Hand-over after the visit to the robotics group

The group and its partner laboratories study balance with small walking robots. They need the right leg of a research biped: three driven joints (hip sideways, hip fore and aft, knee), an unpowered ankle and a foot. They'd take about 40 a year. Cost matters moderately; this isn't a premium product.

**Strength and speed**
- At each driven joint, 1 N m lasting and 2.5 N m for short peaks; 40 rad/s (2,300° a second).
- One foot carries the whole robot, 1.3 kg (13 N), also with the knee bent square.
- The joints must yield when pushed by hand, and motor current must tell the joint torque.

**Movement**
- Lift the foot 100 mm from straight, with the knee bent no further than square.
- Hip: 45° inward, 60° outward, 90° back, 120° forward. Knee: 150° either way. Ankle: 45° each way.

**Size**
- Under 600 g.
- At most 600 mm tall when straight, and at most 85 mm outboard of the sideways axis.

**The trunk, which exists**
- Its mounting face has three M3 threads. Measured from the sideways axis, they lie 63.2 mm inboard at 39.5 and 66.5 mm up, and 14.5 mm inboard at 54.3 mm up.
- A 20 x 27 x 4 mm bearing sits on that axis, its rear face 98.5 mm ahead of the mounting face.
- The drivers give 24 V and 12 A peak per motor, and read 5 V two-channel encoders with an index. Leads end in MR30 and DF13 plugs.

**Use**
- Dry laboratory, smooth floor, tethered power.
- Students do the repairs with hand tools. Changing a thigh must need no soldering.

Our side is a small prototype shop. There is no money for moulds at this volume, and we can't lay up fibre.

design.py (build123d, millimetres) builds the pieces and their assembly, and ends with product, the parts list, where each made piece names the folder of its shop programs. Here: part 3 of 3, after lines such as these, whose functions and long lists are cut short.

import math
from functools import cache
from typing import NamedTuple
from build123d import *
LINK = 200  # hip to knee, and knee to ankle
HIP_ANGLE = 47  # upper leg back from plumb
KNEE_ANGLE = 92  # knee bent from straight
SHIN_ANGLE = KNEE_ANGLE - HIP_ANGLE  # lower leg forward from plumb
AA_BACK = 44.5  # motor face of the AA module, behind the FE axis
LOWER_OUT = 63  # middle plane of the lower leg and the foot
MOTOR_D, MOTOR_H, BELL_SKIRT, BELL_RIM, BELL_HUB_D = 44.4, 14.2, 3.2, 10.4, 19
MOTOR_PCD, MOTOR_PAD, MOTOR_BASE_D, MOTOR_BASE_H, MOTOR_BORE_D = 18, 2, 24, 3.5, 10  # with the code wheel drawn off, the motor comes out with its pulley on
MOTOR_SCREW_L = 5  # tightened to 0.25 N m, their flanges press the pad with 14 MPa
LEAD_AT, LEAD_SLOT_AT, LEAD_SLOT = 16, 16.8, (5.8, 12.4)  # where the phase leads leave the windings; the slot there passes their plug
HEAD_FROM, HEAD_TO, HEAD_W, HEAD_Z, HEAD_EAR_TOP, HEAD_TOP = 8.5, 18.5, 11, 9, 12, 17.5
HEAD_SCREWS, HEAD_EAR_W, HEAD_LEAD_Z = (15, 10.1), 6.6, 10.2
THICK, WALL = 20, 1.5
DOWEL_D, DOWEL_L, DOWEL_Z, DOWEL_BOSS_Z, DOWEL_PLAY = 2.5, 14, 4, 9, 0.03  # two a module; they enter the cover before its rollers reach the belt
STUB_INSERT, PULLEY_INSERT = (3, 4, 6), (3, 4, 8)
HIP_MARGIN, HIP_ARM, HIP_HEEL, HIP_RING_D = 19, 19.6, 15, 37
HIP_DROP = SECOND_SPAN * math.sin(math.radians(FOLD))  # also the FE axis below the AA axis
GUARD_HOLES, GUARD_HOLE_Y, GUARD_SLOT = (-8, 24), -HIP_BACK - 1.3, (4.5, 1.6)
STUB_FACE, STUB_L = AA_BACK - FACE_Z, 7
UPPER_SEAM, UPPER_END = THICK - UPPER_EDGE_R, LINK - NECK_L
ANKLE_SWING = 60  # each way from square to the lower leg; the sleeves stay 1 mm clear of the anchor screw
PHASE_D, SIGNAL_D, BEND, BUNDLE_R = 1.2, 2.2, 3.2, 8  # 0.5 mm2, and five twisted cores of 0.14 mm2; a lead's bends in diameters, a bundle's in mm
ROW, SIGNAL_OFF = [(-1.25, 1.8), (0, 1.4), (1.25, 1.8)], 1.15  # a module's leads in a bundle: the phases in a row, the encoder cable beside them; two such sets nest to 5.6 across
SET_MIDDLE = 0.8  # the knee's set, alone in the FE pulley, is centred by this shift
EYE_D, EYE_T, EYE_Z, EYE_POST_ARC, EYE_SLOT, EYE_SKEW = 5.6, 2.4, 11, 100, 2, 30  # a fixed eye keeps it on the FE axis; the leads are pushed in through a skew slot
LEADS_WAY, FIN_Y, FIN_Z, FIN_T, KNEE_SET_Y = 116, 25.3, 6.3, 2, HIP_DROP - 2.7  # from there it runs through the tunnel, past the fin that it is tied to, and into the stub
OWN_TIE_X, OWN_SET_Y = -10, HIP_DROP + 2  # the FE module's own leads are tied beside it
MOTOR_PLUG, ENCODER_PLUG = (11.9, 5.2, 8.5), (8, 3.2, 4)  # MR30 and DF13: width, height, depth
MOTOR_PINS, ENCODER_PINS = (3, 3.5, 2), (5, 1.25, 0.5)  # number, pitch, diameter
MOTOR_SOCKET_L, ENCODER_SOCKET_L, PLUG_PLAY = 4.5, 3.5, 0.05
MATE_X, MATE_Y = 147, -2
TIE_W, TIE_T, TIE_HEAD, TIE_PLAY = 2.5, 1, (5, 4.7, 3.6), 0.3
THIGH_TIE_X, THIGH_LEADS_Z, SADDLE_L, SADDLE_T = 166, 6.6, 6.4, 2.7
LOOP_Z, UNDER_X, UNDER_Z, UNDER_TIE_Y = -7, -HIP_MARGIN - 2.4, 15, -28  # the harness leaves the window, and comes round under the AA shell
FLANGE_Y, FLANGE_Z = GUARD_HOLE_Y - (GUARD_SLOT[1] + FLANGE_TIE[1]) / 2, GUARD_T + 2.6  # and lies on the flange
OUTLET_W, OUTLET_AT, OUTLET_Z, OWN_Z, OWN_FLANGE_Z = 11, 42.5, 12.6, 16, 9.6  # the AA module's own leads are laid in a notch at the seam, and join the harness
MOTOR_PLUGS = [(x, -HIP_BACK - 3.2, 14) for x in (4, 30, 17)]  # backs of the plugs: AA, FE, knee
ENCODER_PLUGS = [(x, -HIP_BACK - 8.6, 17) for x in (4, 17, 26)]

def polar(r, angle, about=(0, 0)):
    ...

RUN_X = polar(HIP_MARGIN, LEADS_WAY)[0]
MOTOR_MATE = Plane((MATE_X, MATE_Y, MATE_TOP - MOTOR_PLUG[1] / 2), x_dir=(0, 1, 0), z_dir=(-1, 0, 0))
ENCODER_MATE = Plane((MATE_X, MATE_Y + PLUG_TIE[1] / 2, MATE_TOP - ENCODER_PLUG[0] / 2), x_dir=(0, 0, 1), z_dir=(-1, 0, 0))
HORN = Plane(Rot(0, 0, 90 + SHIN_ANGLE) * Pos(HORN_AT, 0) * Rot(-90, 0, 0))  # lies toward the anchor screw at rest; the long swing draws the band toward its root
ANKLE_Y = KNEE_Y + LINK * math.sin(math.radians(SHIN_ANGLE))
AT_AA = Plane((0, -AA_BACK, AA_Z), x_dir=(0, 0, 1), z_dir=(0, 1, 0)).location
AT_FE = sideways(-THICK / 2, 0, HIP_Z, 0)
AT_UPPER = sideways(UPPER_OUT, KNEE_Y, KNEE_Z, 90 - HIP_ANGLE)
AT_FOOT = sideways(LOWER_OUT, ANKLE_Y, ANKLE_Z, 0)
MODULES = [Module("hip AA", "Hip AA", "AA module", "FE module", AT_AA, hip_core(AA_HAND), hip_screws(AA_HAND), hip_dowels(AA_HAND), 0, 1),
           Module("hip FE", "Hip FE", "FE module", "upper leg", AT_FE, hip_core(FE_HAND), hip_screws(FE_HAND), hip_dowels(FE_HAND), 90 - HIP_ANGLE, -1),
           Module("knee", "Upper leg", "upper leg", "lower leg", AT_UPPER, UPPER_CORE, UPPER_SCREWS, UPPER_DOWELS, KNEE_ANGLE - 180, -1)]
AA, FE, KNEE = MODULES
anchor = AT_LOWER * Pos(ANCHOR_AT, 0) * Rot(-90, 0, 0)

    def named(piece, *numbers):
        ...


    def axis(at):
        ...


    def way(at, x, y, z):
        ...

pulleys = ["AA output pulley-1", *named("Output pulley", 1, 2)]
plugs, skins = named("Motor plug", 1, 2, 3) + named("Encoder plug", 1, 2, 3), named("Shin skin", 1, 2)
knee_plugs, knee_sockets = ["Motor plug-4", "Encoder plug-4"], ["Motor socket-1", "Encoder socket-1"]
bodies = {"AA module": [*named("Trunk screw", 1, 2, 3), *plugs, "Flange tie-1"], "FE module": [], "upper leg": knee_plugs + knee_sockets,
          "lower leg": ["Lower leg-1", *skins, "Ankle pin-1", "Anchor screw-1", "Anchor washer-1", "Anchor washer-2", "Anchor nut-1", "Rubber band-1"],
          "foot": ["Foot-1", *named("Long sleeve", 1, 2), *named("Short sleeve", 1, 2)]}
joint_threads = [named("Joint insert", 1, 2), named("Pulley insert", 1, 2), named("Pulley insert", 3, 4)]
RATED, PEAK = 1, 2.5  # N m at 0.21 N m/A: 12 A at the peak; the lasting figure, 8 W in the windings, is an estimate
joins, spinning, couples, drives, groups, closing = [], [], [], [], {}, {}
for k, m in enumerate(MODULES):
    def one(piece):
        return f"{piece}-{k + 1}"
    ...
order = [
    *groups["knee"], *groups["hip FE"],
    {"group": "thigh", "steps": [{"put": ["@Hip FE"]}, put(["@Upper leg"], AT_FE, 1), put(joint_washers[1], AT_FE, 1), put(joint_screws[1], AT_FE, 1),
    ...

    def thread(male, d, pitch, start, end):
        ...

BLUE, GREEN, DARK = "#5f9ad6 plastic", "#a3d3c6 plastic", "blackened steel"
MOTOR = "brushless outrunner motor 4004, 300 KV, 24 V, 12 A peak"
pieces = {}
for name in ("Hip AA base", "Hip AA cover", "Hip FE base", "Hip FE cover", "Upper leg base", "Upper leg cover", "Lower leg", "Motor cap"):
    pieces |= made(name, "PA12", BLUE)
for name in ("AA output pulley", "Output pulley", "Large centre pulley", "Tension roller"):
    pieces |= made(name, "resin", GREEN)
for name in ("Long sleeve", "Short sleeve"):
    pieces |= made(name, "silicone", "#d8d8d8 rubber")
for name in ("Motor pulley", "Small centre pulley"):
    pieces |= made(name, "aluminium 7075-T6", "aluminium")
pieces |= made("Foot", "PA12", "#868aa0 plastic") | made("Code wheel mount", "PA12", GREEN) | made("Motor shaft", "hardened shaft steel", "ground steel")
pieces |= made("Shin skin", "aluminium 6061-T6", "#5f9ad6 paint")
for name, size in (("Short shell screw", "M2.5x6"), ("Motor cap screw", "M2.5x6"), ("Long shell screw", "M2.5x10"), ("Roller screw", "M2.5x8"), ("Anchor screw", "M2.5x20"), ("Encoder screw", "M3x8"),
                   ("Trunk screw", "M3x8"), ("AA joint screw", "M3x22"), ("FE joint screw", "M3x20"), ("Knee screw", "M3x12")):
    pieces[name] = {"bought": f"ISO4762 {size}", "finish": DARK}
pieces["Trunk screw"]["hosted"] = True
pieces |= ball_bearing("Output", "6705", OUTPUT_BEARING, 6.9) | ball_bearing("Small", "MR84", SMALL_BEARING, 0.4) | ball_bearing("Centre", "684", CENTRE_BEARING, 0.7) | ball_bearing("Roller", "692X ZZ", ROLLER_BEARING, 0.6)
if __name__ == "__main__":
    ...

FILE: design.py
    pieces |= {
        "Motor screw": {"bought": f"flanged button head socket screw M3 x {MOTOR_SCREW_L}, ISO 7380-2", "material": "steel", "finish": DARK, "grams": 0.5,
                        "threads": [thread(True, 3, 0.5, (0, 0, 0), (0, 0, -MOTOR_SCREW_L))]},
        "Anchor washer": {"bought": "ISO7089 M2.5", "finish": DARK},
        "Anchor nut": {"bought": "ISO10511 M2.5", "finish": DARK},
        "AA joint washer": {"bought": "ISO7089 M3", "finish": DARK},
        "FE joint washer": {"bought": "ISO7089 M3", "finish": DARK},
        "Knee washer": {"bought": "small washer M3, ISO 7092, 3.2 x 6 x 0.5", "material": "steel", "finish": DARK, "grams": 0.08},
        "Dowel": {"bought": f"ISO2338 {DOWEL_D}x{DOWEL_L}", "finish": "ground steel"},
        "Ankle pin": {"bought": "knurled-end hinge pin 5 x 28, steel", "material": "steel C45", "finish": DARK, "grams": 4.3},
        "Roller washer": {"bought": "spacer washer 2.6 x 4 x 1", "material": "stainless steel", "finish": "stainless steel", "grams": 0.06},
        "Shell insert": {"bought": "INSERT M2.5x4"}, "Roller insert": {"bought": "INSERT M2.5x4"}, "Motor cap insert": {"bought": "INSERT M2.5x4"},
        "Encoder insert": {"bought": "INSERT M3x4"}, "Joint insert": {"bought": "INSERT M3x6"},
        "Pulley insert": {"bought": "bond-in brass insert M3 x 8, 4 across its knurl", "material": "brass", "finish": "brass", "grams": 0.5,
                          "threads": [thread(False, 3, 0.5, (0, 0, 0), (0, 0, -PULLEY_INSERT[2]))]},
        "Motor stator": {"bought": MOTOR, "material": "aluminium and silicon steel", "finish": "#2c2c2c paint", "grams": 22,
                         "threads": [thread(False, 3, 0.5, (*p, 0), (*p, -MOTOR_BASE_H)) for p in (polar(MOTOR_PCD / 2, 45 + 90 * n) for n in range(4))]},
        "Motor windings": {"bought": MOTOR, "material": "enamelled copper", "finish": "#a9dc9e paint", "grams": 13},
        "Motor bell": {"bought": MOTOR, "material": "aluminium, steel and magnets", "finish": "#555555 paint", "grams": 18},
        "First belt": {"bought": "timing belt AT3, 4 wide, endless, 150 long, 50 teeth, steel cords", "material": "polyurethane", "finish": "#d9d4c5 plastic", "grams": 1.5, "flexible": True},
        "Second belt": {"bought": "timing belt AT3, 6 wide, endless, 201 long, 67 teeth, steel cords", "material": "polyurethane", "finish": "#d9d4c5 plastic", "grams": 3, "flexible": True},
        "Code wheel": {"bought": "optical code wheel, 26 mm, for 5000 pulses a turn and an index", "material": "glass", "finish": "chrome", "grams": 0.8},
        "Encoder head": {"bought": "optical encoder head, A, B and index, 5 V 0.3 W", "material": "PC", "finish": "black plastic", "grams": 4.2},
        "Motor plug": {"bought": "keyed motor plug MR30, 3 poles, 15 A", "material": "PA6", "finish": "black plastic", "grams": 1},
        "Encoder plug": {"bought": "keyed crimp plug DF13-5S, 5 poles, 1 A", "material": "PA6", "finish": "black plastic", "grams": 0.2},
        "Motor socket": {"bought": "keyed motor socket MR30, 3 poles, 15 A", "material": "PA6", "finish": "black plastic", "grams": 1},
        "Encoder socket": {"bought": "keyed in-line socket for DF13-5S, 5 poles, 1 A", "material": "PA6", "finish": "black plastic", "grams": 0.2},
        "Rubber band": {"bought": "rubber band 10 x 1 x 1.2", "material": "rubber", "finish": "black rubber", "grams": 0.1},
    }
    for name in ("Lead tie", "Flange tie", "Plug tie"):
        pieces[name] = {"bought": "cable tie 2.5 x 100, nylon, 80 N", "material": "pa66", "finish": "black plastic", "grams": 0.2, "flexible": True}
    joins += [["Ankle pin-1", "Lower leg-1", "press"], *([c, "Foot-1", "press"] for c in bodies["foot"][1:]), *([c, "Hip FE base-1", "press"] for c in joint_threads[0]),
              *([c, "Lower leg-1", "glue"] for c in skins), ["Flange tie-1", "Hip AA base-1", "tie"], *(["Plug tie-1", c, "tie"] for c in knee_plugs + knee_sockets),
              *([link, pulley, "press"] for link, pulley in zip(("Hip FE base-1", "Upper leg base-1", "Lower leg-1"), pulleys))]

    def run(m, radius, points, across=(0, 0, 0)):
        """Stations along rounded corners in a module: body, point, heading, and a side that is carried round the bends without twist."""
        corners, side = [(m.at * Pos(*p)).position for p in points], Vector(way(m.at, *across))
        ways = [(b - a).normalized() for a, b in zip(corners, corners[1:])]
        stations = [(m.body, corners[0], ways[0], side)]
        for at, before, after in zip(corners[1:], ways, ways[1:]):
            turn = before.get_angle(after)
            cut = radius * math.tan(math.radians(turn) / 2)
            stations.append((m.body, at - before * cut, before, side))
            side = side.rotate(Axis((0, 0, 0), before.cross(after)), turn)
            stations.append((m.body, at + after * cut, after, side))
        return [*stations, (m.body, corners[-1], ways[-1], side)]

    def beside(bundle, across, up):
        """One lead's place in a bundle."""
        return [(body, at + side * across + side.cross(to) * up, to, side) for body, at, to, side in bundle]

    def cable(d, stations):
        return {"d": d, "finish": "black rubber", "through": [[body, [round(v, 2) for v in at], [round(v, 4) for v in to]] for body, at, to, _ in stations]}

    def lead(d, m, start, bundled, plug):
        """From its terminal through corners in module m, along its bundles, and round one bend into its plug."""
        x, y, z = (AT_AA.inverse() * Pos(bundled[-1][1])).position
        return cable(d, run(m, BEND * d, start) + bundled + run(AA, BEND * d, [(x, y, z), (plug[0], y, z), plug])[1:])

    def jog(start, end, straight):
        """The corners of a run along x that steps aside, with so much of it straight at each end."""
        return [start, (start[0] + straight, *start[1:]), (end[0] - straight, *end[1:]), end]

    # At both hips the leads lie on the axis and only twist, between a tie on each side: 160 degrees each way in the FE pulley, 75 in the AA pulley.
    # A bow in the neck gives the knee's leads slack for it, and the eye keeps them off the turning pulley.
    # They leave the AA pulley straight between its screws' heads, 2 mm clear of them, and bend only outside the window.
    saddle_x, down = THIGH_TIE_X - SADDLE_L / 2, LINK - SET_MIDDLE
    thigh = run(KNEE, BUNDLE_R, [(saddle_x, 0, THIGH_LEADS_Z), (UPPER_END, 0, THIGH_LEADS_Z), (LINK - 16, 0, 11), (down, 0, 0), (down, 0, -10)], (0, -1, 0))
    middle, floor, in_stub = polar(-SET_MIDDLE, LEADS_WAY), WALL + SIGNAL_D / 2 + 0.1, 4 - STUB_FACE
    hip = run(FE, BUNDLE_R, [(*middle, EYE_Z + EYE_T), (*middle, floor), (*polar(HIP_MARGIN, LEADS_WAY), floor), (RUN_X, KNEE_SET_Y, THICK / 2), (in_stub, KNEE_SET_Y, THICK / 2)],
              (*polar(1, LEADS_WAY - 90), 0))
    hip_own = run(FE, BUNDLE_R, [(OWN_TIE_X - TIE_W / 2, OWN_SET_Y, THICK / 2), (in_stub, OWN_SET_Y, THICK / 2)], (0, 1, 0))
    nested = run(FE, BUNDLE_R, [(-STUB_FACE - 10, HIP_DROP, THICK / 2), (-AA_BACK, HIP_DROP, THICK / 2)], (0, 1, 0))[:1]
    behind_tie = GUARD_HOLES[0] + TIE_W
    harness = run(AA, BUNDLE_R, [(0, 0, 3), (0, 0, LOOP_Z), (UNDER_X, 0, LOOP_Z), (UNDER_X, 0, UNDER_Z), (UNDER_X, FLANGE_Y, FLANGE_Z), (behind_tie, FLANGE_Y, FLANGE_Z)], (1, 0, 0))
    own = run(AA, BUNDLE_R, [(UNDER_X + BUNDLE_R + 1, -HIP_DROP, OWN_Z), (UNDER_X, -HIP_DROP, OWN_Z), (UNDER_X, FLANGE_Y, OWN_FLANGE_Z), (behind_tie, FLANGE_Y, OWN_FLANGE_Z)], (0, 1, 0))
    from_hip, from_knee = hip_own + nested + harness, thigh + hip + nested + harness

    # Rails: 24 V, 12 A peak a motor, from the three-phase drivers in the trunk; the stop button at the tether's supply cuts this rail.
    #        5 V, 60 mA an encoder, from the same driver boards. The leg has no board, brake or sensor besides, and the trunk is no part of it.
    # AA motor: Motor plug-1, three wires of 0.5 mm2.  AA encoder: Encoder plug-1, five cores (5 V, ground, A, B, index).
    # FE motor: Motor plug-2, and FE encoder: Encoder plug-2, through the AA pulley.
    # Knee motor: Motor plug-4, and knee encoder: Encoder plug-4, in the sockets of the extension; that runs through the neck, the FE pulley and the AA pulley
    hip_leads, knee_leads = FE.core.motor[0] - LEAD_AT, KNEE.core.motor[0] + LEAD_AT
    hip_head, knee_head = FE.core.motor[0] - HEAD_TO, KNEE.core.motor[0] + HEAD_TO
    terminal, plug_back = 0.2 - BELL_SKIRT, MATE_X - MOTOR_PLUG[2]
    cables = []
    for n, (across, up) in enumerate(ROW, -1):
        pins = [(x + n * turn * MOTOR_PINS[1], y, z) for (x, y, z), turn in zip(MOTOR_PLUGS, (1, 1, -1))]
        aa, fe, fe_z = across - HIP_DROP, across + OWN_SET_Y, THICK / 2 - ROW[0][1]
        knee, knee_z = MOTOR_MATE.origin.Y - n * MOTOR_PINS[1], MOTOR_MATE.origin.Z
        cables += [
            lead(PHASE_D, AA, [(hip_leads, aa, terminal), (hip_leads, aa, 2), (-9.5, aa, OWN_Z - up), (-12, aa, OWN_Z - up)], beside(own, across, -up)[1:], pins[0]),
            lead(PHASE_D, FE, [(hip_leads, fe, terminal), (hip_leads, fe, fe_z), (OWN_TIE_X + SADDLE_L / 2, fe, fe_z)], beside(from_hip, across, -up), pins[1]),
            cable(PHASE_D, run(KNEE, BEND * PHASE_D, [(knee_leads, knee + 1, terminal), (knee_leads, knee, HEAD_Z - 2), (plug_back - 1.5, knee, knee_z), (plug_back, knee, knee_z)])),
            lead(PHASE_D, KNEE, jog((MATE_X + MOTOR_SOCKET_L, knee, knee_z), (saddle_x, -across, THIGH_LEADS_Z + up), 2), beside(from_knee, across, up)[1:], pins[2])]
    aa, fe, (_, knee, knee_z) = SIGNAL_OFF - HIP_DROP, SIGNAL_OFF + OWN_SET_Y, ENCODER_MATE.origin
    cables += [
        lead(SIGNAL_D, AA, [(hip_head, aa, OWN_Z), (hip_head - 2, aa, OWN_Z)], beside(own, SIGNAL_OFF, 0), ENCODER_PLUGS[0]),
        lead(SIGNAL_D, FE, [(hip_head, fe, HEAD_LEAD_Z), (hip_head - 1, fe, HEAD_LEAD_Z)], beside(from_hip, SIGNAL_OFF, 0), ENCODER_PLUGS[1]),
        cable(SIGNAL_D, run(KNEE, BEND * SIGNAL_D, [*jog((knee_head, (HEAD_W - SIGNAL_D) / 2, HEAD_LEAD_Z), (plug_back + 2, knee, knee_z), 2)[:3], (MATE_X - ENCODER_PLUG[2], knee, knee_z)])),
        lead(SIGNAL_D, KNEE, jog((MATE_X + ENCODER_SOCKET_L, knee, knee_z), (saddle_x, SIGNAL_OFF, THIGH_LEADS_Z), 2.8), beside(from_knee, -SIGNAL_OFF, 0)[1:], ENCODER_PLUGS[2])]

    product = {
        "name": "Biped robot leg, 3 DoF",
        "yearly": 40,
        "pieces": pieces,
        "bodies": bodies,
        "joins": joins,
        "joints": [
            {"name": "hip AA", "type": "hinge", "on": "AA module", "moves": "FE module", **axis(AT_AA), "range": [-90, 60]},  # minus is outward; trunk and wires bound it, by estimate
            {"name": "hip FE", "type": "hinge", "on": "FE module", "moves": "upper leg", **axis(AT_FE), "range": [HIP_ANGLE - 125, HIP_ANGLE + 195]},  # both ways up to the AA module; the housing of the trunk's bearing, 1.3 from the thigh's cap less its own wall, may stop it sooner forward
            {"name": "knee", "type": "hinge", "on": "upper leg", "moves": "lower leg", **axis(AT_UPPER), "range": [-KNEE_ANGLE - 360, 360 - KNEE_ANGLE]},  # the fork passes the hip, and no wire crosses
            {"name": "ankle", "type": "hinge", "on": "lower leg", "moves": "foot", **axis(AT_FOOT), "range": [SHIN_ANGLE - ANKLE_SWING, SHIN_ANGLE + ANKLE_SWING]},
            *spinning],
        "stops": [{"joint": "ankle", "at": SHIN_ANGLE + side * ANKLE_SWING, "between": ["Foot-1", "Lower leg-1"]} for side in (1, -1)],
        "couples": couples,
        "drives": drives,
        "springs": [{"copy": "Rubber band-1", "from": ["lower leg", list(anchor.position)], "to": ["foot", list((AT_FOOT * HORN.location).position)]}],
        "cables": cables,
        "order": order,
        "show": [{"move": {"hip FE": -20, "knee": 45, "ankle": 10}, "seconds": 1},
                 {"move": {"hip FE": 50, "knee": 15, "ankle": 0}, "seconds": 1},
                 {"move": {"hip FE": 0, "knee": 0}, "seconds": 0.8},
                 {"move": {"hip AA": -66, "hip FE": -10, "knee": 25}, "seconds": 1.2},
                 {"move": {"hip AA": 10, "hip FE": -25, "knee": 55}, "seconds": 1.2},
                 {"move": {"hip AA": 0, "hip FE": 0, "knee": 0}, "seconds": 0.8}],
        "stands": False,
        "mounted": ["Hip AA cover-1", *named("Trunk screw", 1, 2, 3)],
        "part_of": "biped robot",
        "tools": [{"on": "Foot-1", "at": [LOWER_OUT, ANKLE_Y, 0], "payload_kg": 0}],  # no payload is rated
        "spec": {"grams": 560, "volts": 24,
                 "loads": [*({"joint": m.name, "newton_metres": PEAK} for m in MODULES),
                           {"on": "Foot-1", "newtons": 13, "way": [0, 0, 1], "at": [LOWER_OUT, ANKLE_Y, 0]}]},  # the 1.3 kg robot on one foot
    }
